**Background**

Builders of conveyors and mixers need a drive that sits beside the machine and turns its main shaft directly, without chain, belt or coupling. They want a right-angle gear motor with a hollow output: the unit slides onto the machine's shaft and its motor lies across that shaft. We expect to make 3,000 a year.

**Goals**

- Turn the output at 30 to 40 rpm, either way round, with at least 700 N m continuously.
- Bear torque peaks of 1,400 N m at starts and jams.
- Bear a radial load of 13 kN at the middle of the output for short spells.
- Reach a bearing life of 20,000 hours at full power, without that radial load.
- Allow the output seals to be changed from outside, with the gear case closed.

**Constraints**

- Machine shaft: 50 mm, with a 14 mm wide key to DIN 6885 and an M16 centre thread to DIN 332. It may enter from either side.
- Output axis: 180 mm above the base and 112 mm from the end face opposite the motor.
- Mounting on the base by four M16 bolts on 150 x 165 mm, or on that end face by four M16 bolts on 200 x 165 mm. Nothing may stand past either mounting face.
- Size: at most 720 mm long, 280 mm wide and 320 mm high. Mass: at most 100 kg.
- Supply: three-phase, 400 V, 50 Hz. The machine brings its own switchgear, and a brake where it raises a load.
- Place of use: dusty halls that are washed down, up to 40 °C. Motor protection is IP55.
- No opening may let the 12 mm test finger reach a moving part.

# The design

**What the brief asks of the drive**

1. **Power.** 700 N m at 35 rpm is 700 x 3.67 = 2.6 kW at the output. A 3 kW four-pole motor at 1,420 rpm gives 20.2 N m. A ratio of 42 then turns the output at 33.8 rpm.
2. **Peak loads.** 1,400 N m at the output becomes 302 N m one stage back, 103 N m at the next shaft and 33 N m at the motor, losses ignored. These figures size the joints.

**Turning the corner within 112 mm**

3. **Bevel and helical gears, no worm.** A worm pair at 42:1 returns about 70 %, so it would need 3.7 kW and shed 1.1 kW as heat. Three toothed stages lose about 8 %.
4. **Three stages, not two.** Two equal stages need 6.5:1 each. At module 2.5 the last wheel would have 91 teeth and a pitch radius of 118 mm, but the end face is 112 mm from its axis. I use 21:65, 13:38 and 14:65, which make 42.0. The output wheel's tip radius is then 85.6 mm.
5. **The bevel pair in the middle.** With the bevel pair first, the case would need three cross shafts instead of two. With it last, it would carry the full 1,400 N m. A helical first stage also lifts the motor to 152.6 mm above the base, so its flange, 103 mm in radius, stays clear.
6. **The pinion on the motor's own shaft.** A standard flange motor adds a coupling, a 60 mm shaft end and another pinion bearing. That is about 100 mm on a length of 645 mm, which breaks the limit of 720 mm.

**A case that is loaded through its end**

7. **One-piece iron housing.** The two cross shafts lie at different heights, so a split through both would slant through four bearing seats and put another joint under oil. A single casting lets the cross bores and the motor's spigot bore be cut in one holding. The output and bevel wheels enter through a 90 x 220 mm opening in the end face; the larger is 171 mm across and 52 mm wide.
8. **A sunken cover.** Its seat lies 14 mm behind the end face. Screw heads and plugs stay at least 1 mm below that face, so the unit can be bolted down by it.

**Shafts, joints and thrust**

9. **Gears of 20MnCr5, case-hardened.** At the peak the last mesh carries 1,400 / 0.0841 = 16.6 kN over a 48 mm face.
10. **Output wheel shrunk on and keyed.** The seat is 75.08 mm in a 75 H6 bore. At the loosest fit and a friction of 0.12 it holds about 1,600 N m, so the key is a second path.
11. **Opposed thrust.** The countershaft's pinion has the same hand as the bevel wheel beside it, so its thrust opposes the wheel's larger one. In the other sense of rotation the two add up. Helical thrust reverses with rotation, so every gear shaft is located both ways.
12. **Bearings.** The hollow shaft, of 42CrMo4, runs in two 6014 ball bearings with centres 140 mm apart. Taper rollers carry the countershaft (two 32206) and the bevel pinion (32206 and 32006). One end screw clamps the bevel pinion's cones solid over a spacer and shim, which set the play.
13. **Holding the machine's shaft.** There is a circlip groove near each end of the 50 H7 bore. A washer and an M16 screw draw the shaft in against the circlip, from whichever side suits. A dished sheet guard, held by four M5 screws, covers the free end; both output bosses are tapped for it.

**A motor that fits this gear case**

14. **Active parts.** The rotor is 93.3 mm across and 120 mm long. 20.2 N m needs a shear of 20.2 / (2π x 0.0467² x 0.12), about 12 kPa, at its surface, which is moderate for a fan-cooled motor. The gap is 0.35 mm.
15. **Cooling and sealing.** A finned aluminium frame is shrunk onto the stator. A polypropylene fan blows along the fins, so the motor can stay closed. Metal stops hold the terminal box's rubber gaskets at 1.6 mm from 2 mm and carry the earth.
16. **Supply.** Three links join the winding in delta for 400 V. The studs stand 18 mm apart both ways, so the same links also make a star.

**How 3,000 a year are made**

- Housing, cover and both motor shields: sand-cast iron, then machined. This asks for draft, fillets and 3 mm or more of stock on the housing's main faces.
- Helical wheels: forged, turned, broached, hobbed, hardened, with ground bores. Shafts and small pinions start as bar, the hollow shaft as tube.
- Bevel pair: spiral teeth milled with rounded roots.
- Tooth finishing: a gear shop grinds the helical flanks and laps the bevels as a marked pair. The teeth are drawn at finished size, so the helical ones must be hobbed with stock for grinding.
- Frame, terminal box and lid: die-cast aluminium. The frame's fins are parallel within each quarter, so that each draws with its own part of the die.
- Motor cores: stamped sheets. The rotor's cage is cast into its core.
- Cowl and shaft guard: drawn from 1.5 mm sheet, then pierced. Fan: moulded. Gaskets: die-cut.
- Bought: bearings, seals, caps, circlips, keys, shims, plugs, breather, terminal board, eye bolt and screws.

**Order of assembly**

1. Press the bevel pinion's cups into the inner wall. Bring the pinion in from the cover end. Lower the small cone, key, first wheel and washer through the motor flange, and tighten the end screw.
2. Hold the warmed bevel wheel inside and slide the countershaft through it. Add spacers, bearings, shims and circlips, check the tooth contact, then press in the caps.
3. Hold the warmed output wheel inside and slide the hollow shaft through it. Add spacer, bearings, shims, circlips and, outermost, the seals. Then put the end circlip, washer and screw into the bore; the last two hold only once the machine's shaft is in. Screw the guard over that end; it comes off while the machine's shaft is fitted.
4. Fit gasket, cover, plugs and breather.
5. Build the motor aside, with its pinion last. Lay on the flange gasket, slide the motor in while its rotor turns into mesh, and bolt the flange.
6. Fill with 2.1 litres of VG 320 oil, run, and paint.

**Check against the brief**

- Speed: met, 1,420 / 42 = 33.8 rpm against 30 to 40, either way round by swapping two phases.
- Continuous torque: to be tested. By calculation it is 20.2 x 42 less 8 % = 780 N m, but the heat run must show that the motor can hold it.
- Peak of 1,400 N m: to be tested. It depends on the outside tooth finishing; flanks straight from cutting are not rated for it.
- Radial load of 13 kN: to be tested on the housing. Each output bearing takes 6.5 kN, and the one nearer the wheel up to 6.9 kN more from the teeth, thrust included, against a dynamic rating of 39.7 kN. As a steady load this would cut its life to about 13,000 hours.
- Bearing life: to be tested on the countershaft. In one sense of rotation the motor's front bearing carries 1.5 kN across the shaft and 0.54 kN along it. For a 6206 this is equivalent to 1.76 kN, which gives (20.3 / 1.76)³ x 10⁶ / (60 x 1,420) = 18,000 hours. The bearing is therefore a 6306, rated above 26 kN. Thrust counts for more in it, so the equivalent is 1.9 kN, and it lasts at least (26 / 1.9)³ x 10⁶ / (60 x 1,420) = 30,000 hours. The shortest-lived taper bearing, on the countershaft, is still to be tested: it is estimated at 24,000 hours with a 32206 rated at 62 kN, but 13,000 hours with one of 52 kN. The parts list therefore asks for 62 kN.
- Seals changed from outside: met. Both lie outside their bearing's circlip, 3 mm inside the boss face. At the free end the guard comes off first; at the other, the unit must first come off the machine's shaft.
- Machine shaft, axis position and both bolt patterns: met, with a 50 H7 bore and 14 mm keyway, the axis at 180 and 112 mm, and holes on 150 x 165 and 200 x 165 mm. Nothing passes the mounting faces.
- Size: met, 645 x 249 x 285 mm against 720 x 280 x 320. Mass: met, 85 kg against 100.
- Supply: met, 400 V in delta.
- IP55 and 40 °C: to be tested by dust and water tests and a heat run.
- Test finger: met at the free end, open at the machine's side and the fan. Through an open free end of the hollow shaft the finger would reach the turning bore and end screw, so the fixed guard closes it. On the other side the machine's shaft fills the bore; that shaft, and the 4 mm of hollow shaft that stand out around it, need the machine's own guard, which the buyer has yet to confirm; otherwise a ring guard must be added on that boss's tapped holes. At the fan, grille holes are 7.5 mm and the air outlet is 11.5 mm high, which is a thin margin: the cowl still needs a tolerance that keeps the outlet below 12 mm all round.

Known weak spots:

- The A356 cage conducts less well than pure aluminium. Estimated full-load speed with it is 1,410 rpm.
- Motor efficiency is estimated at 81 %. Class IE3 asks for 87.7 %, so the motor can't be sold where that class is required. For such places it needs longer cores and more copper; the buyer must still say whether they are among the markets.
- The gears can be driven backwards, so a raised load depends on the machine's brake.
- Frame and stator lose about 0.19 mm of their 0.2 mm grip if both reach 150 °C. With a bore at the top of its tolerance they would part near 130 °C, so the heat run must show that the frame stays well below that. If it doesn't, the core needs a locking screw through the frame.

design.py (build123d, millimetres) builds the pieces and their assembly, and ends with product, the parts list, where each made piece names the folder of its shop programs. Its other words: bodies: what moves as one, the first standing still; joins: how the copies of a body hold; joints: a tree, each at 0 in the pose drawn; couples: gears, screws, belts and cables; order: each copy with the way it comes from, and how far; show: about six seconds of the product at work; stands: false if it is held, hung or bolted down; mounted: what a wall, door or bench holds; hosted: borne by the machine named in part_of; part_of: the larger machine; yearly: how many are made in a year; spec: the ratings, loads, sizes and flows of such a product; harnesses: wires and cables with their ends, holds and runs, cut to length; fills: oil, gas, sand, potting or vacuum in a vessel, not drawn; tolerances: datums, sizes and fits that matter, by piece. Part 1 of 3:

FILE: design.py
"""Helical bevel gear motor, size 77: 3 kW, ratio 42, hollow output shaft."""
from functools import cache
from math import acos, asin, atan, cos, degrees, log, pi, radians, sin, tan

from build123d import *


# ---- Gear train: teeth, normal module, helix (+ right hand), profile shift, face width
MOTOR_PINION = dict(teeth=21, module=1.5, helix=20, shift=0, width=26)
FIRST_WHEEL = dict(teeth=65, module=1.5, helix=-20, shift=0, width=20)
FINAL_PINION = dict(teeth=14, module=2.5, helix=15, shift=0.4, width=60)  # of the bevel wheel's hand: its thrust opposes the wheel's larger one
OUTPUT_WHEEL = dict(teeth=65, module=2.5, helix=-15, shift=-0.4, width=48)
BEVEL_PINION = dict(teeth=13, mate=38, spiral=-35, shift=0.3)
BEVEL_WHEEL = dict(teeth=38, mate=13, spiral=35, shift=-0.3)
BEVEL_MODULE, BEVEL_FACE, BEVEL_ADDENDUM, BEVEL_DEDENDUM = 3, 18, 0.8, 0.97
PRESSURE_ANGLE, BACKLASH = 20, 0.07  # off each tooth: 0.14 on the pitch circles of a pair
# After hardening a gear shop grinds the helical flanks (ISO 1328 grade 6, pinions crowned 0.012) and laps the bevels as a marked pair.
CONE_DISTANCE = BEVEL_MODULE * (BEVEL_PINION["teeth"] ** 2 + BEVEL_WHEEL["teeth"] ** 2) ** 0.5 / 2


def pitch_radius(gear):
    return gear["teeth"] * gear["module"] / cos(radians(gear["helix"])) / 2


def tip_radius(gear):
    return pitch_radius(gear) + gear["module"] * (1 + gear["shift"])


def twist(gear, length):
    """Degrees that a tooth winds over this length."""
    return degrees(length * tan(radians(gear["helix"])) / pitch_radius(gear))


def polar(r, angle):
    return r * cos(radians(angle)), r * sin(radians(angle))


# ---- Axes: the output runs along y, the motor and the bevel pinion along x
OUTPUT_Z, COUNTER_ANGLE = 180, -70
COUNTER_X, COUNTER_DROP = polar(pitch_radius(FINAL_PINION) + pitch_radius(OUTPUT_WHEEL), COUNTER_ANGLE)
COUNTER_Z = OUTPUT_Z + COUNTER_DROP
MOTOR_Z = COUNTER_Z + pitch_radius(MOTOR_PINION) + pitch_radius(FIRST_WHEEL)
KEYWAY_ANGLE = 42  # the output's keyway, from upright

# ---- Standard parts
OUTPUT_BEARING, FRONT_BEARING, REAR_BEARING = (70, 110, 20), (30, 72, 19), (25, 52, 15)  # 6014, 6306, 6205, sealed and greased for life
TAPER_LARGE = dict(bore=30, od=62, width=21.25, cone=20, cup=17, roller=7.5, count=16, angle=14)  # 32206
TAPER_SMALL = dict(bore=30, od=55, width=17, cone=17, cup=13, roller=6, count=19, angle=16)  # 32006
OUTPUT_SEAL, FRONT_SEAL, REAR_SEAL, CAP = (70, 110, 10), (30, 47, 7), (25, 40, 7), (62, 10)  # DIN 3760
CLIPS = {16: (15.2, 1, 1.1, 2.2, 3.7), 22: (21, 1.2, 1.3, 2.8, 4.2), 30: (28.6, 1.5, 1.6, 3.5, 5),  # DIN 471: groove, ring, slot, back, lug
         50: (53, 2, 2.15, 4.6, 6.5), 62: (65, 2, 2.15, 5.5, 7.3), 72: (75, 2.5, 2.65, 6.4, 7.8), 110: (114, 4, 4.15, 9, 10.4)}  # DIN 472
KEYS = {16: (5, 5, 20, 3, 2.3), 22: (6, 6, 25, 3.5, 2.8), 28: (8, 7, 18, 4, 3.3), 30: (8, 7, 32, 4, 3.3), 50: (14, 9, None, 5.5, 3.8),
        75: (20, 12, 50, 7.5, 4.9)}  # DIN 6885: width, height, length, depth in the shaft, depth in the hub
COVER_THREAD, FLANGE_THREAD, M5_BLIND = (8, 1.25, 14.5, 16.5), (8, 1.25, 14, 16), (5, 0.8, 10.5, 12)  # size, pitch, thread and hole depth
SHIM = 1  # a pack of shim rings, made up at assembly for the bevels' contact and for 0 to 0.05 of end play
PINION_SHIM_D = 37  # the largest abutment that clears the cage of a 32206
COPPER_RING, LOCK_WASHER = 1.5, 0.5  # thicknesses as fitted
SEAL_LEAD, TRACK = (0.35, 2), 0.05  # DIN 3760 lead-in of 10 degrees; a lip's track (h11) lies this far under the seat of the bearing that passes it
PAPER_SHEET, GASKET, RUBBER_SHEET, RUBBER = 0.5, 0.45, 2, 1.6  # gaskets as cut, and the gaps that they are squeezed to
K6, OUTPUT_TIGHT, BEVEL_TIGHT, FAN_TIGHT, SPIGOT_PLAY = 0.005, 0.04, 0.025, 0.05, 0.02  # on the radius: journals, two wheel seats, fan, spigots
EDGE = 0.5  # the chamfer on machined edges that a hand meets
STATOR_TIGHT = 0.1  # on the radius: the aluminium frame still grips its core at 150 C

# ---- Housing
END_X, FLANGE_X, TOP_Z, WALL, DRAFT, STOCK = -112, 211, 284.5, 9, 1, 3
SIDE_Y, FOOT_Y, BOSS_Y, INNER_Y, POCKET_Y = 86, 100, 101, 56, 63.5
FOOT_Z, FOOT_END, RAIL_X, RELIEF = 29, 140, -86, (-10, 80)
LOW_PAD_Z, HIGH_PAD_Z, POCKET_Z, POCKETS, RECESS_X = 91, 207, 84, ((-100, -21), (76, 135)), -35
SHOULDER, NECK_FOOT, NECK_TOP, NECK_FLAT = 45, (120, 203), 247, 38  # the top slopes from SHOULDER down to NECK_FOOT
OUTPUT_BOSS, COUNTER_BOSS, FLANGE_R, FLANGE_CONE, FLANGE_INSIDE, FLANGE_BEVEL = 68, 47, 103, (183, 196), 190, 1.5
LUG_HOLE, LUG_D, LUG_HALF, LUG_END = (102, 264), 22, 7.5, (130, 156)
BOLT_D, BOLT_Y, FOOT_BOLTS, END_BOLTS = 18, 82.5, (-40, 110), (57, 257)  # M16 bolts on 150 x 165 and 200 x 165
SEAT_X, SEAT_Y, OPENING_Y, OPENING_Z, END_INSIDE = -98, 64.5, 45, (42, 262), -76  # the cover's seat and opening
SPIGOT_D, FLANGE_CIRCLE, FLANGE_SCREWS, NOTCH_D = 165, 184, 8, 26
SIDE_PLUGS, SPOT_D, PLUG_SEAT_Y, PLUG_D = ((163, 141), (175, 21)), 24, 83, 16  # all ports are M16 x 1.5: the breather changes place with the highest plug
LEVEL_PLUG = (178, 91)  # on the far side; the fill of 2.1 litres stands at its lower edge
WALL_PORTS = [*[(x, z, -1) for x, z in SIDE_PLUGS], (*LEVEL_PLUG, 1)]  # x, z and side
BREATHER, BREATHER_Z = (138, 24), 245.5
CARRIER_X, CARRIER_R, CARRIER_BORE, BRIDGE = (101, 144), 40, 50, (118, 130, 34, 120)  # inner boss and its wall
CUP_SEATS = (TAPER_LARGE["od"] - 0.04, TAPER_SMALL["od"] - 0.04)  # P7, for the bevel pinion's bearings
OIL_WAY, OIL_WAY_AT, OIL_WAY_SLANT, OIL_SPOT = (6, 22), 133, 40, (10, 12)  # splash feeds the room between those bearings
COVER, COVER_CORNER, COVER_Z, COVER_FLANGE, COVER_PLUG_SEAT, SCALLOP_D = (126, 258, 11), 9, 152, 7, 8, 20
COVER_SCREWS = [(u, 60 * k) for u in (-55, 0, 55) for k in range(-2, 3) if u or abs(k) == 2]
COVER_PLUGS = ((29, -79), (0, 58))  # drain and breather ports of the other mounting positions
GUARD, GUARD_CIRCLE = (66, 42, 10, 1.5), 61  # over the hollow shaft's free end: radii of flange and dish, height, sheet; its screws' radius

# ---- Shafts of the gear unit, from the housing's middle plane or from the bevel pair's apex
BORE, HOLLOW_END, WHEEL_SEAT, COLLAR_D = 50, 105, 75, 82  # bore 50 H7 with a DIN 6885 keyway
BORE_RELIEF = [(BORE / 2, -53), (BORE / 2 + 0.3, -50), (BORE / 2 + 0.3, 50), (BORE / 2, 53)]  # the shrunk-on wheel narrows the bore here
END_CLIP_Y, END_WASHER = 78, (17.5, 49.5, 8)  # circlip, washer and screw draw the machine's shaft in by its DIN 332 M16 centre hole, from either side
WHEEL_Y, WHEEL_BOSS, OUTPUT_BEARING_Y, OUTPUT_SEAL_Y = (-44, 8), 2, 60, 98
OUTPUT_CLIP_Y = OUTPUT_BEARING_Y + OUTPUT_BEARING[2] + SHIM
JOURNAL, HUB_END, COUNTER_SPACER, COUNTER_END = 30, 49, 8, 79
HUB_START = FINAL_PINION["width"] - HUB_END
COUNTER_CUP_Y = HUB_END + COUNTER_SPACER + TAPER_LARGE["width"]
BEVEL_HUB_R, BEVEL_BACK, FORGE_R, HEAD_BACK, HEAD_RELIEF = 23, 30, 3, 61, (JOURNAL / 2 - 0.2, 2)
LARGE_CUP, SMALL_CUP = HEAD_BACK + SHIM + TAPER_LARGE["width"], 96
PRELOAD_SHIM_AT = HEAD_BACK + SHIM + TAPER_LARGE["cone"]  # the end screw clamps wheel, cone, spacer, shim and cone solid against the head
FIRST_SEAT, FIRST_START = 28, SMALL_CUP + TAPER_SMALL["width"]
FIRST_END = FIRST_START + FIRST_WHEEL["width"]
PINION_END = FIRST_END - 1  # so short that the wheel is lowered between it and the motor flange
WHEEL_THREAD, WHEEL_WASHER, KEY_RUN_OUT = (12, 1.75, 22, 26), (13, 35, 5), 5

# ---- Motor, from the face of its flange
MOTOR_X = FLANGE_X + GASKET
FLANGE_T, NECK_R, COLLAR_R, COLLAR_AT, RIB_R, NOSE, NOSE_R, SPIGOT_L, COUNTERBORE = 20, 79, 83, 62, 89, -33, 43, 4, (14, 7.5)
FRAME_START, FRAME_END, BARREL_R, FIN_ROOT, FIN_R, FIN_PITCH, FIN_COUNT = 72, 240, 79.5, 60, 94, 14.5, 7
EAR_CIRCLE, EAR_R, EAR_L, EAR_DRAFT, SHIELD_EAR = 85, 6, 14, 1.5, 10
EYE_AT, EYE_SEAT, BOX_AT, PAD_TOP, LEAD_IN = 156, 89, 173, 87, 1.5
STATOR_D, STATOR_BORE, AIR_GAP, ROTOR_BORE, CORE_START, CORE_L = 150, 94, 0.35, 35, 76, 120
SLOTS, PHASE_AMPS, BARS, SKEW, HEAD_R, HEAD_L, END_RING = 36, 4.1, 28, 10, (50, 66), 36, (26, 46.2, 14)
HEAD_GAP, HEAD_BEND, FRONT_REGISTER = 3, 3, (151, 4)  # between the winding's heads and the core; the frame's front recess
STATOR_SLOT, SLOT_MOUTH, ROTOR_SLOT = (STATOR_BORE / 2 + 0.8, 62.5, 4.4, 6.2), 2.5, (30.5, 45.8, 2.5, 4.6)  # radii and widths
STUB, STUB_END, PINION_AT, FRONT_BEARING_AT, FAN_SEAT, FAN_AT, FAN_HUB, SHAFT_END = 16, -70, -66, -21, 22, 272, 28, 305
STUB_SHOULDER, WAVE_HIGH, WAVE_PRESS, REAR_END = PINION_AT + MOTOR_PINION["width"] + SHIM, 2.4, 0.2, 265
FAN_R, FAN_DISC, FAN_HIGH, FAN_WALL, FAN_PLAY, BLADES = 76, 68, 36, 2.5, 0.2, 9
COWL_R, COWL_L, COWL_T, COWL_CONE, COWL_SCREW_AT, COWL_SCREWS = 92.5, 81, 1.5, (74, 20), 254, (90, 210, 330)
GRILLE = [(10 * i, 10 * j) for i in range(-6, 7) for j in range(-6, 7) if 0 < i * i + j * j < 38]
GRILLE_HOLE = 7.5  # too small for a finger
BOX, BOX_HIGH, BOX_WALL, BOX_CORNER, LID_HIGH, BOX_SCREW, LID_SCREW, LID_EAR, LID_EAR_T = 80, 32, 3, 7, 16, (27, 24), (28, 45), 5, 5
BOX_STOP, LID_STOP = 10, 7  # bosses that limit the gaskets' squeeze and carry the earth from metal to metal
WINDOW, WINDOW_AT, GLAND_AT, GLAND_Z, GLAND_D = (11, 32), 30.5, 43, 19, 20  # lead window and M20 x 1.5 entry
BOARD, BOARD_AT, BOARD_Z, STUD_PITCH, STUD_BASE, LINK_T = (50, 32, 10), -6, 7, 18, 3.2, 1
STUD_ROW, EARTH = STUD_PITCH / 2, (BOARD_AT - STUD_PITCH / 2, -25)  # one pitch both ways: the links fit in delta and in star
GLAND_FACE, LINK_W, LINK_HOLE, FLINGER_D = GLAND_AT - 0.5, 8, 4.3, 38
BOARD_SCREWS = [(BOARD_AT + side * STUD_PITCH / 2, 0) for side in (-1, 1)]
STUDS = [(BOARD_AT + k * STUD_PITCH, side * STUD_ROW) for side in (1, -1) for k in (-1, 0, 1)]
UP = (Align.CENTER, Align.CENTER, Align.MIN)
DOWN = (Align.CENTER, Align.CENTER, Align.MAX)


# ---- Features that several pieces share
def turned(profile, arc=360):
    """A body of revolution about z from (radius, height) corners."""
    with BuildPart() as body:
        with BuildSketch(Plane.XZ):
            Polygon(*profile, align=None)
        revolve(axis=Axis.Z, revolution_arc=arc)
    return body.part


def ring_profile(bore, outside, start, end, edge=0.5):
    """A ring's corners, with a chamfer at each mouth of the bore."""
    r = bore / 2
    return [(r + edge, start), (outside / 2, start), (outside / 2, end), (r + edge, end), (r, end - edge), (r, start + edge)]


def ring(bore, outside, width, edge=0.5):
    return turned(ring_profile(bore, outside, 0, width, edge))


def drafted(corners, radius, height, plane=Plane.XY, taper=DRAFT, edge=0):
    """A rounded outline, drawn up with draft; edge rounds its far rim."""
    with BuildPart() as body:
        with BuildSketch(plane) as outline:
            Polygon(*corners, align=None)
            fillet(outline.vertices(), radius)
        extrude(amount=height, dir=plane.z_dir, taper=taper)
        if edge:
            fillet(body.faces().sort_by(Axis(plane.origin, plane.z_dir))[-1].edges(), edge)
    return body.part


def rectangle(u0, u1, v0, v1):
    return [(u0, v0), (u1, v0), (u1, v1), (u0, v1)]


def square(size):
    return rectangle(-size / 2, size / 2, -size / 2, size / 2)


def corners(u, v):
    return rectangle(-u, u, -v, v)


def along_x(x, z, turn=0, way=1):
    return Location(Plane((x, 0, z), x_dir=(0, 1, 0), z_dir=(way, 0, 0))) * Rot(0, 0, turn)


def along_y(x, y, z, turn=0, way=1):
    return Location(Plane((x, y, z), x_dir=(0, 0, 1), z_dir=(0, way, 0))) * Rot(0, 0, turn)


def radial(r, height, angle=0):
    """A place on a shaft or shell: z points outward, x along the axis."""
    return Rot(0, 0, angle) * Location(Plane((r, 0, height), x_dir=(0, 0, 1), z_dir=(1, 0, 0)))


def key_place(d, middle, angle=0):
    return radial(d / 2 - KEYS[d][3], middle, angle)


def keyseat(d, middle, angle=0, run_out=0):
    width, height, length = KEYS[d][:3]
    with BuildPart() as seat:
        with BuildSketch(key_place(d, middle + run_out / 2, angle)):
            SlotOverall(length + run_out, width)
        extrude(amount=height)
    return seat.part


def keyed_bore(d, start, end, edge=1):
    """A hub's chamfered bore with its keyway toward +x."""
    r = d / 2
    with BuildPart() as bore:
        add(turned([(0, start), (r + edge, start), (r, start + edge), (r, end - edge), (r + edge, end), (0, end)]))
        with Locations((0, 0, start)):
            Box(r + KEYS[d][4], KEYS[d][0], end - start, align=(Align.MIN, Align.CENTER, Align.MIN))
    return bore.part


def groove(d, start):
    """A circlip groove's corners, for a shaft's or a bore's profile."""
    floor, _, slot = CLIPS[d][:3]
    return [(floor / 2, start), (floor / 2, start + slot)]


def shimmed_groove(d, clip):
    """Where the groove starts whose outer flank backs a circlip that lies from clip on."""
    return clip + CLIPS[d][1] - CLIPS[d][2]


def helical_teeth(gear):
    """Involute teeth from z = 0 up; a tooth starts on +x."""
    teeth, module, shift = gear["teeth"], gear["module"], gear["shift"]
    pitch, tip = pitch_radius(gear), tip_radius(gear)
    angle = atan(tan(radians(PRESSURE_ANGLE)) / cos(radians(gear["helix"])))
    base, root = pitch * cos(angle), tip - 2.25 * module

    def half_tooth(r):
        roll = acos(min(base / r, 1))
        return degrees((pi / 2 + 2 * shift * tan(radians(PRESSURE_ANGLE))) / teeth - BACKLASH / 2 / pitch + tan(angle) - angle - tan(roll) + roll)

    radii = [root + (tip - root) * k / 6 for k in range(7)]
    flank = [Vector(polar(r, half_tooth(r))) for r in radii]
    other = [Vector(polar(r, 360 / teeth - half_tooth(r))) for r in radii]
    one = [Edge.make_three_point_arc(polar(tip, -half_tooth(tip)), (tip, 0), flank[-1]), Edge.make_spline(flank[::-1]),
           Edge.make_three_point_arc(flank[0], polar(root, 180 / teeth), other[0]), Edge.make_spline(other)]
    outline = Wire([edge.rotate(Axis.Z, 360 * k / teeth) for k in range(teeth) for edge in one])
    return Solid.extrude_linear_with_rotation(Face(outline), (0, 0, 0), (0, 0, gear["width"]), twist(gear, gear["width"]))


def bevel_angles(gear):
    """Pitch, tip and root cone, in radians."""
    pitch, unit = atan(gear["teeth"] / gear["mate"]), BEVEL_MODULE / CONE_DISTANCE
    return pitch, pitch + unit * (BEVEL_ADDENDUM + gear["shift"]), pitch - unit * (BEVEL_DEDENDUM - gear["shift"])


def bevel_rim(gear):
    """The toothed rim's corners (radius, height from the apex): under the toe, toe, heel, under the heel."""
    pitch, tip, root = bevel_angles(gear)
    under, toe = root - 0.02, CONE_DISTANCE - BEVEL_FACE
    return [(d * sin(a) / cos(a - pitch), d * cos(a) / cos(a - pitch)) for d, a in ((toe, under), (toe, tip), (CONE_DISTANCE, tip), (CONE_DISTANCE, under))]


def bevel_flank(gear, distance, cone, side):
    """A point on one side of a spiral tooth gap with spherical involute flanks; in mid face a tooth lies on +x."""
    teeth, pitch, middle = gear["teeth"], bevel_angles(gear)[0], CONE_DISTANCE - BEVEL_FACE / 2
    pressure = atan(tan(radians(PRESSURE_ANGLE)) / cos(radians(gear["spiral"])))
    base = asin(sin(pitch) * cos(pressure))
    half = (pi / 2 - 2 * gear["shift"] * tan(pressure) + BACKLASH / BEVEL_MODULE) / teeth

    def involute(cone):
        cone = max(cone, base)
        return acos(cos(cone) / cos(base)) / sin(base) - acos(tan(base) / tan(cone))

    def ray(distance, cone, beside=0):
        turn = pi / teeth + tan(radians(gear["spiral"])) * log(distance / middle) / sin(pitch) + beside
        return Vector(sin(cone) * cos(turn), sin(cone) * sin(turn), cos(cone))

    beside, centre = side * (half + involute(cone) - involute(pitch)), ray(distance, pitch)
    flank = ray(distance / ray(distance, cone, beside).dot(centre), cone, beside)
    return flank * (distance / flank.dot(centre))


def bevel_section(gear, distance):
    """A gap's edges at this distance from the apex: down one flank, through the fully rounded root, up the other flank."""
    _, tip, root = bevel_angles(gear)
    foot = root + (BEVEL_DEDENDUM - BEVEL_ADDENDUM) * BEVEL_MODULE / CONE_DISTANCE
    cones = [foot + (tip + 0.02 - foot) * k / 6 for k in range(7)]
    left, right = (Edge.make_spline([bevel_flank(gear, distance, cone, side) for cone in cones[::side]]) for side in (-1, 1))
    return [left, Edge.make_spline([left @ 1, bevel_flank(gear, distance, root, 0), right @ 0], [left % 1, right % 0]), right]


def bevel_gap(gear):
    sections = [bevel_section(gear, CONE_DISTANCE + 3 - (BEVEL_FACE + 6) * (1 - k / 6)) for k in range(7)]
    return Solid.make_loft([Wire([*edges, Edge.make_line(edges[-1] @ 1, edges[0] @ 0)]) for edges in sections])


# ---- Gear housing
def side(y):
    """The plane for side views at this distance toward the viewer."""
    return Plane.XZ.offset(y)


def boss_places(y=0, way=-1):
    return along_y(0, y, OUTPUT_Z, way=way), along_y(COUNTER_X, y, COUNTER_Z, way=way)


def neck_section(inset):
    top, flat, wide, knee = NECK_TOP - inset, NECK_FLAT - 0.4 * inset, SIDE_Y - inset, NECK_FOOT[1] - 0.4 * inset
    return [(0, MOTOR_Z), (0, top + flat * tan(radians(DRAFT))), (-flat, top), (-wide, knee), (-wide, MOTOR_Z)]


@cache
def housing_outside():
    """The casting's outer form with its stock. It parts on the middle plane and draws along y."""
    raw_end, raw_base, raw_flange = END_X - STOCK - 1.5, -STOCK - 1.5, FLANGE_X + STOCK
    body = [(END_X + 2, 16), (END_X + 16, 2), (FLANGE_X - 1, 2), (FLANGE_X - 1, NECK_FOOT[1]), NECK_FOOT, (SHOULDER, TOP_Z), (END_X + 2, TOP_Z)]
    foot = [(raw_end, 14), (END_X + 14, raw_base), (RELIEF[0] - 8, raw_base), (RELIEF[0], 1.5), (RELIEF[1], 1.5), (RELIEF[1] + 8, raw_base),
            (FOOT_END, raw_base), (FOOT_END, FOOT_Z), (RAIL_X, FOOT_Z), (RAIL_X, LOW_PAD_Z), (raw_end, LOW_PAD_Z)]
    lug = [(SHOULDER - 15, TOP_Z - 1), (SHOULDER - 15, NECK_FOOT[1]), (LUG_END[1], NECK_FOOT[1]), (LUG_END[1], NECK_TOP), (LUG_END[0], TOP_Z - 1)]
    with BuildPart() as half:
        add(drafted(body, 7, SIDE_Y, side(0), edge=4))
        with BuildSketch(Plane.YZ.offset(SHOULDER)):
            Polygon(*neck_section(0), align=None)
        extrude(amount=FLANGE_CONE[1] - SHOULDER, dir=(1, 0, 0))
        with Locations(along_x(0, MOTOR_Z, 90)):
            add(turned([(0, FLANGE_CONE[0]), (SIDE_Y - 1, FLANGE_CONE[0]), (FLANGE_R, FLANGE_CONE[1]), (FLANGE_R, FLANGE_X - FLANGE_BEVEL),
                        (FLANGE_R - FLANGE_BEVEL - STOCK, raw_flange), (0, raw_flange + 4)], 180))
        add(drafted(lug, 6, LUG_HALF, side(0), taper=2, edge=2))
        for start, end in POCKETS:  # room for the foot bolts
            add(drafted(rectangle(start, end, FOOT_Z - 12, POCKET_Z), 4, SIDE_Y, side(POCKET_Y), taper=-2), mode=Mode.SUBTRACT)
        add(drafted(rectangle(RAIL_X - 12, RECESS_X, HIGH_PAD_Z + 4, TOP_Z + 10), 4, SIDE_Y, side(POCKET_Y), taper=-2), mode=Mode.SUBTRACT)
        add(drafted(foot, 5, FOOT_Y, side(0), edge=2.5))
        add(drafted(rectangle(END_X + 1.5, RAIL_X - 1, LOW_PAD_Z - 10, HIGH_PAD_Z + 10), 3, FOOT_Y - 4, side(0), edge=2.5))
        add(drafted(rectangle(raw_end, RAIL_X, HIGH_PAD_Z - 2, TOP_Z + 0.5), 5, FOOT_Y, side(0), edge=2.5))
        for place, r, flare in zip(boss_places(), (OUTPUT_BOSS, COUNTER_BOSS), (6, 2)):
            with Locations(place):
                add(turned([(0, INNER_Y), (r + flare + 2, INNER_Y), (r + flare, SIDE_Y + 1), (r + 1, BOSS_Y - 2), (r - 3, BOSS_Y + STOCK), (0, BOSS_Y + STOCK)]))
        with Locations(along_y(LUG_HOLE[0], 0, LUG_HOLE[1], way=-1)):
            Cone(LUG_D / 2 - 0.5, LUG_D / 2 + 0.5, LUG_HALF + 1, align=UP, mode=Mode.SUBTRACT)
        mirror(about=Plane.XZ)
    return half.part


@cache
def housing_core():
    """The oil room, with the prints that form the cover opening and the rough bores."""
    floor, roof, wide, ledge, step = 2 + WALL, TOP_Z - WALL, SIDE_Y - WALL, POCKET_Z + WALL, POCKETS[1][1] + WALL
    far = [(FLANGE_X - 1 - WALL, floor), (FLANGE_X - 1 - WALL, 44), (FLANGE_INSIDE, 54), (FLANGE_INSIDE, NECK_FOOT[1] - WALL),
           (NECK_FOOT[0] - 4, NECK_FOOT[1] - WALL)]
    room = [(END_INSIDE, floor), *far, (SHOULDER - 4, roof), (END_INSIDE, roof)]
    bay = [(step, floor), *far, (OUTPUT_BOSS, 245), (OUTPUT_BOSS + 2, 150), (OUTPUT_BOSS - 6, 130), (COUNTER_X + COUNTER_BOSS + 2, ledge), (step, ledge)]
    with BuildPart() as half:
        add(drafted(room, 6, INNER_Y, side(0), edge=3))
        add(drafted(bay, 6, wide - 20, side(20), edge=3))
        add(drafted([(END_INSIDE + 2, ledge), (-12, ledge), (-12, 108), (-50, 128), (END_INSIDE + 2, 165)], 6, wide - 20, side(20), edge=3))
        with BuildSketch(Plane.YZ.offset(OUTPUT_BOSS + 2)):  # the neck's room starts clear of the output bearings' bosses
            Polygon(*neck_section(WALL + 0.5)[:-1], (-INNER_Y + 5, MOTOR_Z), align=None)
        extrude(amount=FLANGE_INSIDE - OUTPUT_BOSS - 5, dir=(1, 0, 0))
        add(drafted(rectangle(END_X, END_INSIDE + 10, *OPENING_Z), 5, OPENING_Y, side(0), edge=4))
        add(drafted(rectangle(END_X - 45, SEAT_X - STOCK, -15, TOP_Z + 10), 5, SEAT_Y - STOCK, side(0)))
        add(drafted(rectangle(*BRIDGE), 4, wide + 1, side(0), taper=-DRAFT), mode=Mode.SUBTRACT)
        add(drafted(rectangle(CARRIER_X[0] + 4, CARRIER_X[1] - 4, 0, COUNTER_Z), 3, WALL / 2, side(0)), mode=Mode.SUBTRACT)
        with Locations(along_x(0, COUNTER_Z, 90)):
            add(turned([(CARRIER_BORE / 2 - STOCK, CARRIER_X[0] - 1), (CARRIER_R, CARRIER_X[0]), (CARRIER_R, CARRIER_X[1]), (CARRIER_BORE / 2 - STOCK, CARRIER_X[1] + 1)], 180), mode=Mode.SUBTRACT)
            add(turned(rectangle(0, CARRIER_BORE / 2 - STOCK, CARRIER_X[0] - 2, CARRIER_X[1] + 2), 180))
        with Locations(along_x(0, MOTOR_Z, 90)):
            add(turned([(0, FLANGE_INSIDE - 10), (SPIGOT_D / 2 - 7, FLANGE_INSIDE - 8), (SPIGOT_D / 2 - STOCK, FLANGE_INSIDE + 2), (SPIGOT_D / 2 - STOCK, FLANGE_X + 45), (0, FLANGE_X + 48)], 180))
        for place, bore in zip(boss_places(-INNER_Y + 5), (OUTPUT_BEARING[1], TAPER_LARGE["od"])):
            with Locations(place):
                Cone(bore / 2 - 2, bore / 2 - 4, 80, align=UP)
        mirror(about=Plane.XZ)
        with Locations(*[along_y(x, way * (wide + 1), z, way=-way) for x, z, way in WALL_PORTS]):  # a boss only where a plug sits
            Cone(SPOT_D / 2 + 5, SPOT_D / 2 + 2, 8, align=UP, mode=Mode.SUBTRACT)
    return half.part


def flange_screw_places():
    return [polar(FLANGE_CIRCLE / 2, (k + 0.5) * 360 / FLANGE_SCREWS) for k in range(FLANGE_SCREWS)]


def drilled(d, depth):
    """A drilled hole with its point, down from z = 0."""
    return turned([(0, 0), (d / 2, 0), (d / 2, -depth), (0, -depth - 0.3 * d)])


def countersink(d):
    """The chamfer at the mouth of a hole that goes down from z = 0."""
    return turned([(0, EDGE), (d / 2 + 2 * EDGE, EDGE), (d / 2 - EDGE, -2 * EDGE), (0, -2 * EDGE)])


def tapped(d, pitch, thread, depth):
    """A blind thread, plain at its major diameter, and the core hole under it."""
    core = (d - pitch) / 2
    return turned([(0, 0), (d / 2, 0), (d / 2, -thread), (core, -thread), (core, -depth), (0, -depth - 0.6 * core)])


SEAT = Location(Plane((SEAT_X, 0, COVER_Z), x_dir=(0, -1, 0), z_dir=(-1, 0, 0)))
GUARD_SEATS = boss_places(-BOSS_Y)[0], boss_places(BOSS_Y, 1)[0]  # the guard goes on whichever side the machine's shaft leaves free
OIL_MOUTH = Pos(OIL_WAY_AT, 0, COUNTER_Z + CARRIER_R - 4) * Rot(0, OIL_WAY_SLANT, 0)
PORTS = [*[along_y(x, way * PLUG_SEAT_Y, z, way=way) for x, z, way in WALL_PORTS], Pos(*BREATHER, BREATHER_Z)]
RAIL_DRAFT = BOLT_Y * tan(radians(DRAFT))
NUT_SEATS = [*[Pos(x, y, FOOT_Z - RAIL_DRAFT) for x in FOOT_BOLTS for y in (-BOLT_Y, BOLT_Y)],
             *[Pos(RAIL_X - RAIL_DRAFT, y, z) * Rot(0, 90, 0) for z in END_BOLTS for y in (-BOLT_Y, BOLT_Y)]]
CUP_MOUTHS = (CARRIER_X[0] - COUNTER_X - 1.5, CARRIER_X[1] - COUNTER_X + 1.5)  # where the chamfers of the cups' seats start, clear of the casting


def boss_mouth(r):
    """A cross bore's corners at its mouth: the seal's lead-in, then the chamfer."""
    return [(r, BOSS_Y - EDGE - SEAL_LEAD[1]), (r + SEAL_LEAD[0], BOSS_Y - EDGE), (r + SEAL_LEAD[0] + EDGE, BOSS_Y)]


def pad_chamfers():
    """The square edges of the machined pads and of the cover's seat, on both sides: each chamfer's plane, with x along its edge, and its length."""
    lean, heel = tan(radians(DRAFT)), 11  # heel: the slope between base and end face, where it meets the seat
    top, rail = TOP_Z + 0.5, END_X + 1.5 + lean * SEAT_Y
    pad_ends = [(z - way * lean * FOOT_Y, way) for z, way in ((LOW_PAD_Z, 1), (HIGH_PAD_Z - 2, -1), (top, 1))]
    edges = [((END_X, FOOT_Y, 0), (FOOT_END, FOOT_Y, 0), (0, 1, -1)),  # from, to, and the way out of the corner
             ((FOOT_END + lean, -1, 0), (FOOT_END - lean * FOOT_Y, FOOT_Y, 0), (1, lean, -1)),
             ((END_X, FOOT_Y, 0), (END_X, FOOT_Y, top), (-1, 1, 0)),
             *[((END_X, SEAT_Y - 1, z + way * lean * (FOOT_Y - SEAT_Y + 1)), (END_X, FOOT_Y, z), (-1, lean, way)) for z, way in pad_ends],
             *[((END_X, FOOT_Y - 2, z + way / 2), (END_X, FOOT_Y + 0.5, z - 2 * way), (-1, 0.7, 0.7 * way)) for z, way in pad_ends],  # their round corners
             ((SEAT_X, 0, 0), (SEAT_X, SEAT_Y, 0), (-1, 0, -1)),
             ((SEAT_X, SEAT_Y, 0), (END_X, SEAT_Y, 0), (0, -1, -1)),
             ((END_X + heel, SEAT_Y, 0), (END_X, SEAT_Y, heel), (-0.7, -1, -0.7)),
             ((END_X, SEAT_Y, 0), (END_X, SEAT_Y, top), (-1, -1, 0)),
             ((rail, SEAT_Y, LOW_PAD_Z - 1), (rail, SEAT_Y, HIGH_PAD_Z - 1), (-1, -1, 0)),
             ((END_X, SEAT_Y, top - lean * SEAT_Y), (SEAT_X, SEAT_Y, top - lean * SEAT_Y), (0, -1, 1)),
             ((SEAT_X, SEAT_Y, top - lean * SEAT_Y), (SEAT_X, -1, top + lean), (-1, lean, 1))]
    both = [[Vector(x, way * y, z) for x, y, z in edge] for edge in edges for way in (-1, 1)]
    return [(Plane((start + end) / 2, end - start, out).offset(-EDGE / 2**0.5), (end - start).length) for start, end, out in both]


def make_housing():
    with BuildPart() as housing:
        add(housing_outside())
        add(housing_core(), mode=Mode.SUBTRACT)
        for face in (Plane.XY, Plane.YZ.offset(END_X), Plane.YZ.offset(FLANGE_X).reverse()):
            split(bisect_by=face)
        with Locations(*boss_places(-BOSS_Y), *boss_places(BOSS_Y, 1)):
            Cylinder(OUTPUT_BOSS + STOCK, 2 * STOCK, align=UP, mode=Mode.SUBTRACT)
        with Locations(*GUARD_SEATS):
            with PolarLocations(GUARD_CIRCLE, 4, 45):
                add(tapped(*M5_BLIND), mode=Mode.SUBTRACT)
        with Locations(SEAT):
            Box(2 * SEAT_Y, 2 * TOP_Z, 20, align=UP, mode=Mode.SUBTRACT)
            with Locations(*COVER_SCREWS):
                add(tapped(*COVER_THREAD), mode=Mode.SUBTRACT)
        for way in (-1, 1):  # H7 seats of the 6014 and 32206 bearings, with DIN 472 grooves and a lead-in for seal or cap
            for place, d, clip in zip(boss_places(way=way), (OUTPUT_BEARING[1], TAPER_LARGE["od"]), (OUTPUT_CLIP_Y, COUNTER_CUP_Y + SHIM)):
                r, start = d / 2, shimmed_groove(d, clip)
                with Locations(place):
                    add(turned([(0, 0), (r, 0), (r, start), *groove(d, start), (r, start + CLIPS[d][2]), *boss_mouth(r), (0, BOSS_Y)]), mode=Mode.SUBTRACT)
        with Locations(along_x(COUNTER_X, COUNTER_Z)):  # the bevel pinion's seats, and a notch for the boring bar and the end screw's key
            (large, small, inner, notch), (front, rear) = (d / 2 for d in (*CUP_SEATS, CARRIER_BORE, NOTCH_D)), CUP_MOUTHS
            add(turned([(0, front), (large + 2, front), (large, front + 2), (large, LARGE_CUP), (inner, LARGE_CUP), (inner, SMALL_CUP), (small, SMALL_CUP),
                        (small, rear - 2), (small + 2, rear), (notch, rear), (notch, FLANGE_X), (0, FLANGE_X)]), mode=Mode.SUBTRACT)
        with Locations(OIL_MOUTH):
            Cylinder(OIL_SPOT[0] / 2, OIL_SPOT[1], align=UP, mode=Mode.SUBTRACT)
            Cylinder(OIL_WAY[0] / 2, OIL_WAY[1], align=DOWN, mode=Mode.SUBTRACT)
        with Locations(along_x(FLANGE_X, MOTOR_Z)):
            Cylinder(SPIGOT_D / 2, SPIGOT_L + 2, align=DOWN, mode=Mode.SUBTRACT)
            with Locations(*flange_screw_places()):
                add(tapped(*FLANGE_THREAD), mode=Mode.SUBTRACT)
        with Locations(*[Pos(x, y, 0) * Rot(180, 0, 0) for x in FOOT_BOLTS for y in (-BOLT_Y, BOLT_Y)],
                       *[Pos(END_X, y, z) * Rot(0, -90, 0) for z in END_BOLTS for y in (-BOLT_Y, BOLT_Y)]):
            add([drilled(BOLT_D, FOOT_Z), countersink(BOLT_D)], mode=Mode.SUBTRACT)
        with Locations(*NUT_SEATS):
            add(countersink(BOLT_D), mode=Mode.SUBTRACT)
        with Locations(*[along_y(x, way * SIDE_Y, z, way=way) for x, z, way in WALL_PORTS]):
            add(countersink(SPOT_D), mode=Mode.SUBTRACT)
        add([plane * Box(length, 4 * EDGE, 2 * EDGE, align=UP, mode=Mode.PRIVATE) for plane, length in pad_chamfers()], mode=Mode.SUBTRACT)
        with Locations(*PORTS):
            Cylinder(SPOT_D / 2, 10, align=UP, mode=Mode.SUBTRACT)
            Cylinder(PLUG_D / 2, 17, align=DOWN, mode=Mode.SUBTRACT)
    return housing.part


def cover_plate():
    return drafted(corners(COVER[0] / 2, COVER[1] / 2), COVER_CORNER, COVER[2], taper=2, edge=2)


def make_cover():
    with BuildPart() as cover:
        add(cover_plate())
        chamfer(cover.faces().sort_by(Axis.Z)[0].edges(), EDGE)
        with Locations(Plane.XY.offset(COVER[2])):
            for places, hole, spot, seat in ((COVER_SCREWS, 9, SCALLOP_D, COVER_FLANGE), (COVER_PLUGS, PLUG_D, SPOT_D, COVER_PLUG_SEAT)):
                with Locations(*places):
                    CounterBoreHole(hole / 2, spot / 2, COVER[2] - seat)
                    add(countersink(spot), mode=Mode.SUBTRACT)
    return cover.part


def make_cover_gasket():
    with BuildPart() as gasket:
        with BuildSketch():
            RectangleRounded(*COVER[:2], COVER_CORNER)
            RectangleRounded(2 * OPENING_Y, OPENING_Z[1] - OPENING_Z[0], 6, mode=Mode.SUBTRACT)
            with Locations(*COVER_SCREWS):
                Circle(4.5, mode=Mode.SUBTRACT)
        extrude(amount=PAPER_SHEET)
    return gasket.part


def make_flange_gasket():
    with BuildPart() as gasket:
        with BuildSketch():
            Circle(FLANGE_R - FLANGE_BEVEL)
            Circle(SPIGOT_D / 2 + 0.5, mode=Mode.SUBTRACT)
            with Locations(*flange_screw_places()):
                Circle(4.5, mode=Mode.SUBTRACT)
        extrude(amount=PAPER_SHEET)
    return gasket.part


# ---- Gears and shafts
def hollow_shaft_profile():
    journal, seat, collar = OUTPUT_BEARING[0] / 2 + K6, WHEEL_SEAT / 2 + OUTPUT_TIGHT, COLLAR_D / 2
    track = OUTPUT_BEARING[0] / 2 - TRACK
    end = [(journal, OUTPUT_CLIP_Y), (track, OUTPUT_CLIP_Y), (track, HOLLOW_END - 3), (track - 1, HOLLOW_END)]
    return [*[(r, -y) for r, y in end[::-1]], (journal, WHEEL_Y[0] + 0.5), (seat - 0.5, WHEEL_Y[0] + 0.5), (seat, WHEEL_Y[0] + 2),
            (seat, WHEEL_Y[1]), (collar, WHEEL_Y[1]), (collar, OUTPUT_BEARING_Y), (journal, OUTPUT_BEARING_Y), *end]


OUTPUT_KEY_AT, BEVEL_KEY_AT = sum(WHEEL_Y) / 2, (HUB_START + HUB_END) / 2
FIRST_KEY_AT = FIRST_END - 0.2 - KEYS[FIRST_SEAT][2] / 2  # the end washer shuts it into its open seat
PINION_KEY_AT, FAN_KEY_AT = PINION_AT + MOTOR_PINION["width"] / 2, FAN_AT + FAN_HUB / 2
END_GROOVES = (END_CLIP_Y, -END_CLIP_Y - CLIPS[BORE][2])


def make_hollow_shaft():
    with BuildPart() as shaft:
        add(turned([(0, -HOLLOW_END), *hollow_shaft_profile(), (0, HOLLOW_END)]))
        add(keyed_bore(BORE, -HOLLOW_END, HOLLOW_END, 2), mode=Mode.SUBTRACT)
        add(turned([(0, BORE_RELIEF[0][1]), *BORE_RELIEF, (0, BORE_RELIEF[-1][1])]), mode=Mode.SUBTRACT)
        for start in END_GROOVES:  # DIN 472
            add(turned([(0, start), *groove(BORE, start), (0, start + CLIPS[BORE][2])]), mode=Mode.SUBTRACT)
        add(keyseat(WHEEL_SEAT, OUTPUT_KEY_AT, 180), mode=Mode.SUBTRACT)
    return shaft.part


def wheel(gear, bore, hub_r, start, end):
    """Teeth from z = 0 on a keyed hub that runs from start to end."""
    with BuildPart() as part:
        add(helical_teeth(gear))
        if hub_r:
            add(turned(rectangle(0, hub_r, start, end)))
        add(keyed_bore(bore, start, end), mode=Mode.SUBTRACT)
    return part.part


OUTPUT_HUB = (WHEEL_SEAT, 52, -WHEEL_BOSS, OUTPUT_WHEEL["width"] + WHEEL_BOSS)
FIRST_WHEEL_HUB = (FIRST_SEAT, 0, 0, FIRST_WHEEL["width"])


def make_output_wheel():
    return wheel(OUTPUT_WHEEL, *OUTPUT_HUB)


def make_first_wheel():
    return wheel(FIRST_WHEEL, *FIRST_WHEEL_HUB)


def make_motor_pinion():
    return wheel(MOTOR_PINION, STUB, 0, 0, MOTOR_PINION["width"])


def make_countershaft():
    r, seat = JOURNAL / 2 + 2 * K6, JOURNAL / 2 + BEVEL_TIGHT
    with BuildPart() as shaft:
        add(turned([(0, -COUNTER_END), (r - 1, -COUNTER_END), (r, 1 - COUNTER_END), (r, 0), (seat, 0), (seat, HUB_END - 1), (r, HUB_END),
                    (r, COUNTER_END - 1), (r - 1, COUNTER_END), (0, COUNTER_END)]))
        with Locations((0, 0, -HUB_END)):
            add(helical_teeth(FINAL_PINION))
        add(keyseat(JOURNAL, BEVEL_KEY_AT), mode=Mode.SUBTRACT)
    return shaft.part


def bevel_wheel_profile():
    rim = bevel_rim(BEVEL_WHEEL)
    return [(BEVEL_HUB_R - 2, HUB_START), (BEVEL_HUB_R + 3, rim[0][1]), *rim, (rim[3][0] - 5, BEVEL_BACK), (BEVEL_HUB_R + 3, BEVEL_BACK), (BEVEL_HUB_R, BEVEL_BACK + 3), (BEVEL_HUB_R, HUB_END)]


def make_bevel_wheel():
    with BuildPart() as part:
        add(turned([(0, HUB_START), *bevel_wheel_profile(), (0, HUB_END)]))
        fillet(part.edges().filter_by(GeomType.CIRCLE).group_by(Axis.Z)[2], FORGE_R)  # the floor of the forged recess
        with PolarLocations(0, BEVEL_WHEEL["teeth"]):
            add(bevel_gap(BEVEL_WHEEL), mode=Mode.SUBTRACT)
        add(keyed_bore(JOURNAL, HUB_START, HUB_END), mode=Mode.SUBTRACT)
    return part.part


def bevel_pinion_profile():
    rim, journal, seat = bevel_rim(BEVEL_PINION), JOURNAL / 2 + K6, FIRST_SEAT / 2 + 2 * K6
    return [*rim[:3], (rim[2][0] - 2, HEAD_BACK), (journal, HEAD_BACK), (journal, FIRST_START - 2), (seat, FIRST_START - 1),
            (seat, PINION_END - 1), (seat - 0.5, PINION_END)]


def make_bevel_pinion():
    profile = bevel_pinion_profile()
    with BuildPart() as shaft:
        add(turned([(0, profile[0][1]), *profile, (0, PINION_END)]))
        with PolarLocations(0, BEVEL_PINION["teeth"]):
            add(bevel_gap(BEVEL_PINION), mode=Mode.SUBTRACT)
        add(turned(rectangle(HEAD_RELIEF[0], JOURNAL, HEAD_BACK, HEAD_BACK + HEAD_RELIEF[1])), mode=Mode.SUBTRACT)
        add(keyseat(FIRST_SEAT, FIRST_KEY_AT, run_out=KEY_RUN_OUT), mode=Mode.SUBTRACT)
        add(Pos(0, 0, PINION_END) * tapped(*WHEEL_THREAD), mode=Mode.SUBTRACT)
    return shaft.part


OUTPUT_SPACER = (OUTPUT_BEARING[0] + 0.2, COLLAR_D, OUTPUT_BEARING_Y + WHEEL_Y[0])
SPACER = (JOURNAL + 0.2, 40, COUNTER_SPACER)
PINION_SPACER = (JOURNAL + 0.2, 36, SMALL_CUP - PRELOAD_SHIM_AT - SHIM)


def make_output_spacer():
    return ring(*OUTPUT_SPACER)


def make_counter_spacer():
    return ring(*SPACER)


def make_pinion_spacer():
    return ring(*PINION_SPACER, 0.2)


def make_end_washer():
    return ring(*END_WASHER)


def make_shaft_guard():
    """A dished sheet; z = 0 seats on the output boss."""
    flange, dish, high, thick = GUARD
    foot, lean = dish + high - thick, 0.4 * thick
    with BuildPart() as guard:
        with BuildSketch(Plane.XZ) as outline:
            Polygon((0, high - thick), (dish - lean, high - thick), (foot - lean, 0), (flange, 0), (flange, thick), (foot, thick), (dish, high), (0, high), align=None)
            fillet(outline.vertices().sort_by(Axis.X)[2:6], 3)  # the four bends
        revolve(axis=Axis.Z)
        with PolarLocations(GUARD_CIRCLE, 4, 45):
            Cylinder(2.75, 4 * thick, mode=Mode.SUBTRACT)
    return guard.part


# ---- Motor
def motor_shaft_profile():
    stub, front, rear, fan, seat = STUB / 2 + 2 * K6, FRONT_BEARING[0] / 2 + K6, REAR_BEARING[0] / 2 + K6, FAN_SEAT / 2 + FAN_TIGHT, ROTOR_BORE / 2 + 0.03
    shoulder, core_end = FRONT_BEARING_AT + FRONT_BEARING[2], CORE_START + CORE_L
    front_track, rear_track, steps = FRONT_BEARING[0] / 2 - TRACK, REAR_BEARING[0] / 2 - TRACK, (FRONT_BEARING_AT - 4, REAR_FLOOR - 1)
    return [(stub - 0.5, STUB_END), (stub, STUB_END + 0.5), (stub, STUB_SHOULDER), (front_track - 1.5, STUB_SHOULDER), (front_track, STUB_SHOULDER + 3),
            (front_track, steps[0]), (front, steps[0]), (front, shoulder),
            (19, shoulder), (19, CORE_START), (seat, CORE_START), (seat, core_end), (15.5, core_end + 5), (15.5, FRAME_END), (rear, FRAME_END),
            (rear, steps[1]), (rear_track, steps[1]), (rear_track, FAN_AT - 2), (rear_track - 0.5, FAN_AT), (fan, FAN_AT), (fan, SHAFT_END - 1), (fan - 1, SHAFT_END)]


SHAFT_GROOVES = ((STUB, PINION_AT - CLIPS[STUB][2]), (FRONT_BEARING[0], FRONT_BEARING_AT - CLIPS[FRONT_BEARING[0]][2]), (FAN_SEAT, FAN_AT + FAN_HUB))


def make_motor_shaft():
    with BuildPart() as shaft:
        add(turned([(0, STUB_END), *motor_shaft_profile(), (0, SHAFT_END)]))
        for d, start in SHAFT_GROOVES:
            add(turned([(d, start), *groove(d, start), (d, start + CLIPS[d][2])]), mode=Mode.SUBTRACT)
        add([keyseat(STUB, PINION_KEY_AT), keyseat(FAN_SEAT, FAN_KEY_AT)], mode=Mode.SUBTRACT)
    return shaft.part


def ear(start, length, taper=0):
    """One of the four lugs that the motor's joints are screwed by."""
    with BuildPart() as lug:
        with BuildSketch(Plane.XY.offset(start)):
            SlotArc(Edge.make_line(polar(EAR_CIRCLE - 3.5, 45), polar(EAR_CIRCLE, 45)), 2 * EAR_R)
        extrude(amount=length, taper=taper)
    return lug.part


FRONT_CLIP_AT, WEB_TOP = FRONT_BEARING_AT + FRONT_BEARING[2], 6
FRONT_REGISTER_R, REGISTER_R = FRONT_REGISTER[0] / 2 - SPIGOT_PLAY, STATOR_D / 2 - SPIGOT_PLAY
SHIELD_FACE = [(NOSE_R - 1, NOSE), (NOSE_R, NOSE + 1), (NOSE_R, -SPIGOT_L), (SPIGOT_D / 2 - 1, -SPIGOT_L), (SPIGOT_D / 2 - SPIGOT_PLAY, 1 - SPIGOT_L),
               (SPIGOT_D / 2 - SPIGOT_PLAY, 0), (FLANGE_R - EDGE, 0), (FLANGE_R, EDGE), (FLANGE_R, FLANGE_T - 2)]
SHIELD_REGISTER = [(FRONT_REGISTER_R, FRAME_START), (FRONT_REGISTER_R, FRAME_START + 3), (FRONT_REGISTER_R - 0.5, FRAME_START + 3.5)]


def front_shield_body():
    seal, seat = FRONT_SEAL[1] / 2, FRONT_BEARING[1] / 2
    with BuildPart() as shield:
        add(turned([(seal, NOSE + SEAL_LEAD[1]), (seal + SEAL_LEAD[0], NOSE), *SHIELD_FACE, (FLANGE_R - 2, FLANGE_T), (NECK_R + 3, FLANGE_T), (NECK_R, FLANGE_T + 3), (NECK_R, COLLAR_AT),
                    (COLLAR_R, COLLAR_AT + 3), (COLLAR_R, FRAME_START), *SHIELD_REGISTER, (71, FRAME_START + 3.5), (68.5, WEB_TOP + 4), (64.5, WEB_TOP),
                    (seat + 1, WEB_TOP), (seat, WEB_TOP - 1), (seat, FRONT_BEARING_AT), (seal, FRONT_BEARING_AT)]))
        with PolarLocations(0, 4):
            add(ear(COLLAR_AT, SHIELD_EAR))
        with PolarLocations(0, 3, angular_range=270):
            add(drafted([(NECK_R - 4, FLANGE_T - 4), (RIB_R, FLANGE_T - 4), (RIB_R - 2, FRAME_START - 1), (NECK_R - 4, FRAME_START - 1)], 3, 8, side(-4), taper=0))
    return shield.part


def make_front_shield():
    d = FRONT_BEARING[1]
    with BuildPart() as shield:
        add(front_shield_body())
        chamfer(shield.faces().filter_by(Plane.XY).filter_by_position(Axis.Z, FRAME_START - 0.1, FRAME_START + 0.1)[0].outer_wire().edges(), EDGE)
        add(turned([(0, FRONT_CLIP_AT), *groove(d, FRONT_CLIP_AT), (0, FRONT_CLIP_AT + CLIPS[d][2])]), mode=Mode.SUBTRACT)
        with Locations(Plane.XY.offset(FLANGE_T)):
            with Locations(*flange_screw_places()):
                CounterBoreHole(4.5, COUNTERBORE[0] / 2, COUNTERBORE[1], FLANGE_T)
                add(countersink(COUNTERBORE[0]), mode=Mode.SUBTRACT)
        with Locations(Plane.XY.offset(COLLAR_AT)):
            with PolarLocations(EAR_CIRCLE, 4, 45):
                Cylinder(3.3, SHIELD_EAR, align=UP, mode=Mode.SUBTRACT)
    return shield.part


REAR_FLOOR, LUG_R, LUG_HIGH = FRAME_END + REAR_BEARING[2] + WAVE_HIGH, COWL_R - COWL_T - 0.1, 21


def rear_shield_body():
    """z = 0 is the face that seats on the frame."""
    seal, seat, floor, end = REAR_SEAL[1] / 2, REAR_BEARING[1] / 2, REAR_FLOOR - FRAME_END, REAR_END - FRAME_END
    with BuildPart() as shield:
        add(turned([(69, -SPIGOT_L), (REGISTER_R - 0.5, -SPIGOT_L), (REGISTER_R, 0.5 - SPIGOT_L), (REGISTER_R, 0), (BARREL_R, 0), (BARREL_R - 0.5, 12), (76, 15), (36, 15), (33, 18),
                    (32, end), (seal + SEAL_LEAD[0], end), (seal, end - SEAL_LEAD[1]), (seal, floor), (seat, floor), (seat, -1.5), (seat + 0.5, -2), (33, -2), (34, 5), (37, 8), (65, 8), (68, 5)]))
        with PolarLocations(0, 4):
            add(ear(0, SHIELD_EAR, DRAFT))
        with Locations(*[Rot(0, 0, angle) for angle in COWL_SCREWS]):
            add(drafted(rectangle(BARREL_R - 8, LUG_R + 3, -7, 7), 3, LUG_HIGH, taper=2))
    return shield.part


def make_rear_shield():
    with BuildPart() as shield:
        add(rear_shield_body())
        Cylinder(LUG_R, 100, mode=Mode.INTERSECT)
        with PolarLocations(EAR_CIRCLE, 4, 45):
            Cylinder(3.3, SHIELD_EAR, align=UP, mode=Mode.SUBTRACT)
        with Locations(*[radial(LUG_R, COWL_SCREW_AT - FRAME_END, angle) for angle in COWL_SCREWS]):
            add(tapped(*M5_BLIND), mode=Mode.SUBTRACT)
    return shield.part


PAD = Location(Plane((-PAD_TOP, 0, BOX_AT), x_dir=(0, 0, 1), z_dir=(-1, 0, 0)))
PAD_BOSSES = [PAD * Pos(u, v, RUBBER) for u, v in corners(*BOX_SCREW)]

def fin(offset):
    """One tapered cooling fin, this far beside the middle plane."""
    crest = [(BARREL_R - 1, FRAME_START + 2), (FIN_R - 4, FRAME_START + 12), (FIN_R, FRAME_START + 28), (FIN_R, FRAME_END - 14), (FIN_R - 6, FRAME_END - 2)]
    with BuildPart() as blade:
        with BuildSketch(side(-offset)):
            Polygon((FIN_ROOT, FRAME_START + 2), *[((r**2 - offset**2) ** 0.5, z) for r, z in crest], (FIN_ROOT, FRAME_END - 1), align=None)
        extrude(amount=FIN_PITCH / 2, both=True)
        with BuildSketch():
            Polygon((FIN_ROOT, offset - 2.3), (FIN_R + 1, offset - 1.2), (FIN_R + 1, offset + 1.2), (FIN_ROOT, offset + 2.3), align=None)
        extrude(amount=FRAME_END, mode=Mode.INTERSECT)
    return blade.part


def frame_casting(stock=0):
    """The finned barrel, solid. Each quarter's fins are parallel and draw with their part of the die."""
    start, end, pad_high = FRAME_START - stock, FRAME_END + stock, 25
    with BuildPart() as fins:
        with PolarLocations(0, 4):
            add([fin((k - FIN_COUNT // 2) * FIN_PITCH) for k in range(FIN_COUNT)])
        with Locations(PAD * Pos(0, 0, -pad_high - 3)):  # room for the terminal box and its gland
            add(drafted(corners(BOX / 2 + 3, BOX / 2 + 10), 3, 40, taper=-DRAFT), mode=Mode.SUBTRACT)
            add(drafted(rectangle(0, BOX, -22, 22), 3, 40, taper=-DRAFT), mode=Mode.SUBTRACT)
        with Locations(radial(BARREL_R - 2, EYE_AT, 90)):
            add(drafted(corners(18, 5), 2, 20, taper=-5), mode=Mode.SUBTRACT)
    with BuildPart() as ears:
        with PolarLocations(0, 4):
            add([ear(start, EAR_L + 4, EAR_DRAFT), ear(end, -EAR_L - 4, EAR_DRAFT)])
        add(turned([(0, FRAME_START + EAR_L + 8), (FIN_R, FRAME_START + EAR_L - 1), (FIN_R, FRAME_END - EAR_L + 1), (0, FRAME_END - EAR_L - 8)]), mode=Mode.SUBTRACT)
    with BuildPart() as pad:
        add(drafted(square(BOX), BOX_CORNER, pad_high, Plane.XY.reverse(), -DRAFT))
        add(drafted(square(BOX - 7), 4, pad_high, Plane.XY.reverse(), 2), mode=Mode.SUBTRACT)
    with BuildPart() as frame:
        add(turned([(0, start), (COLLAR_R - 1, start), (COLLAR_R - 1, FRAME_START + 4), (BARREL_R, FRAME_START + 7), (BARREL_R, end), (0, end)]))
        add([fins.part, ears.part, PAD * pad.part])
        with Locations(*PAD_BOSSES):
            Cone(BOX_STOP / 2 + 0.8, BOX_STOP / 2, pad_high, align=DOWN)
        with Locations(radial(EYE_SEAT, EYE_AT, 90)):
            Cone(10.5, 10, 13, align=DOWN)
        add(PAD * Pos(0, 0, -18) * lead_window(18), mode=Mode.SUBTRACT)
    return frame.part


def lead_window(depth):
    return drafted(rectangle(WINDOW_AT - WINDOW[0] / 2, WINDOW_AT + WINDOW[0] / 2, -WINDOW[1] / 2, WINDOW[1] / 2), 4, depth, taper=-2)
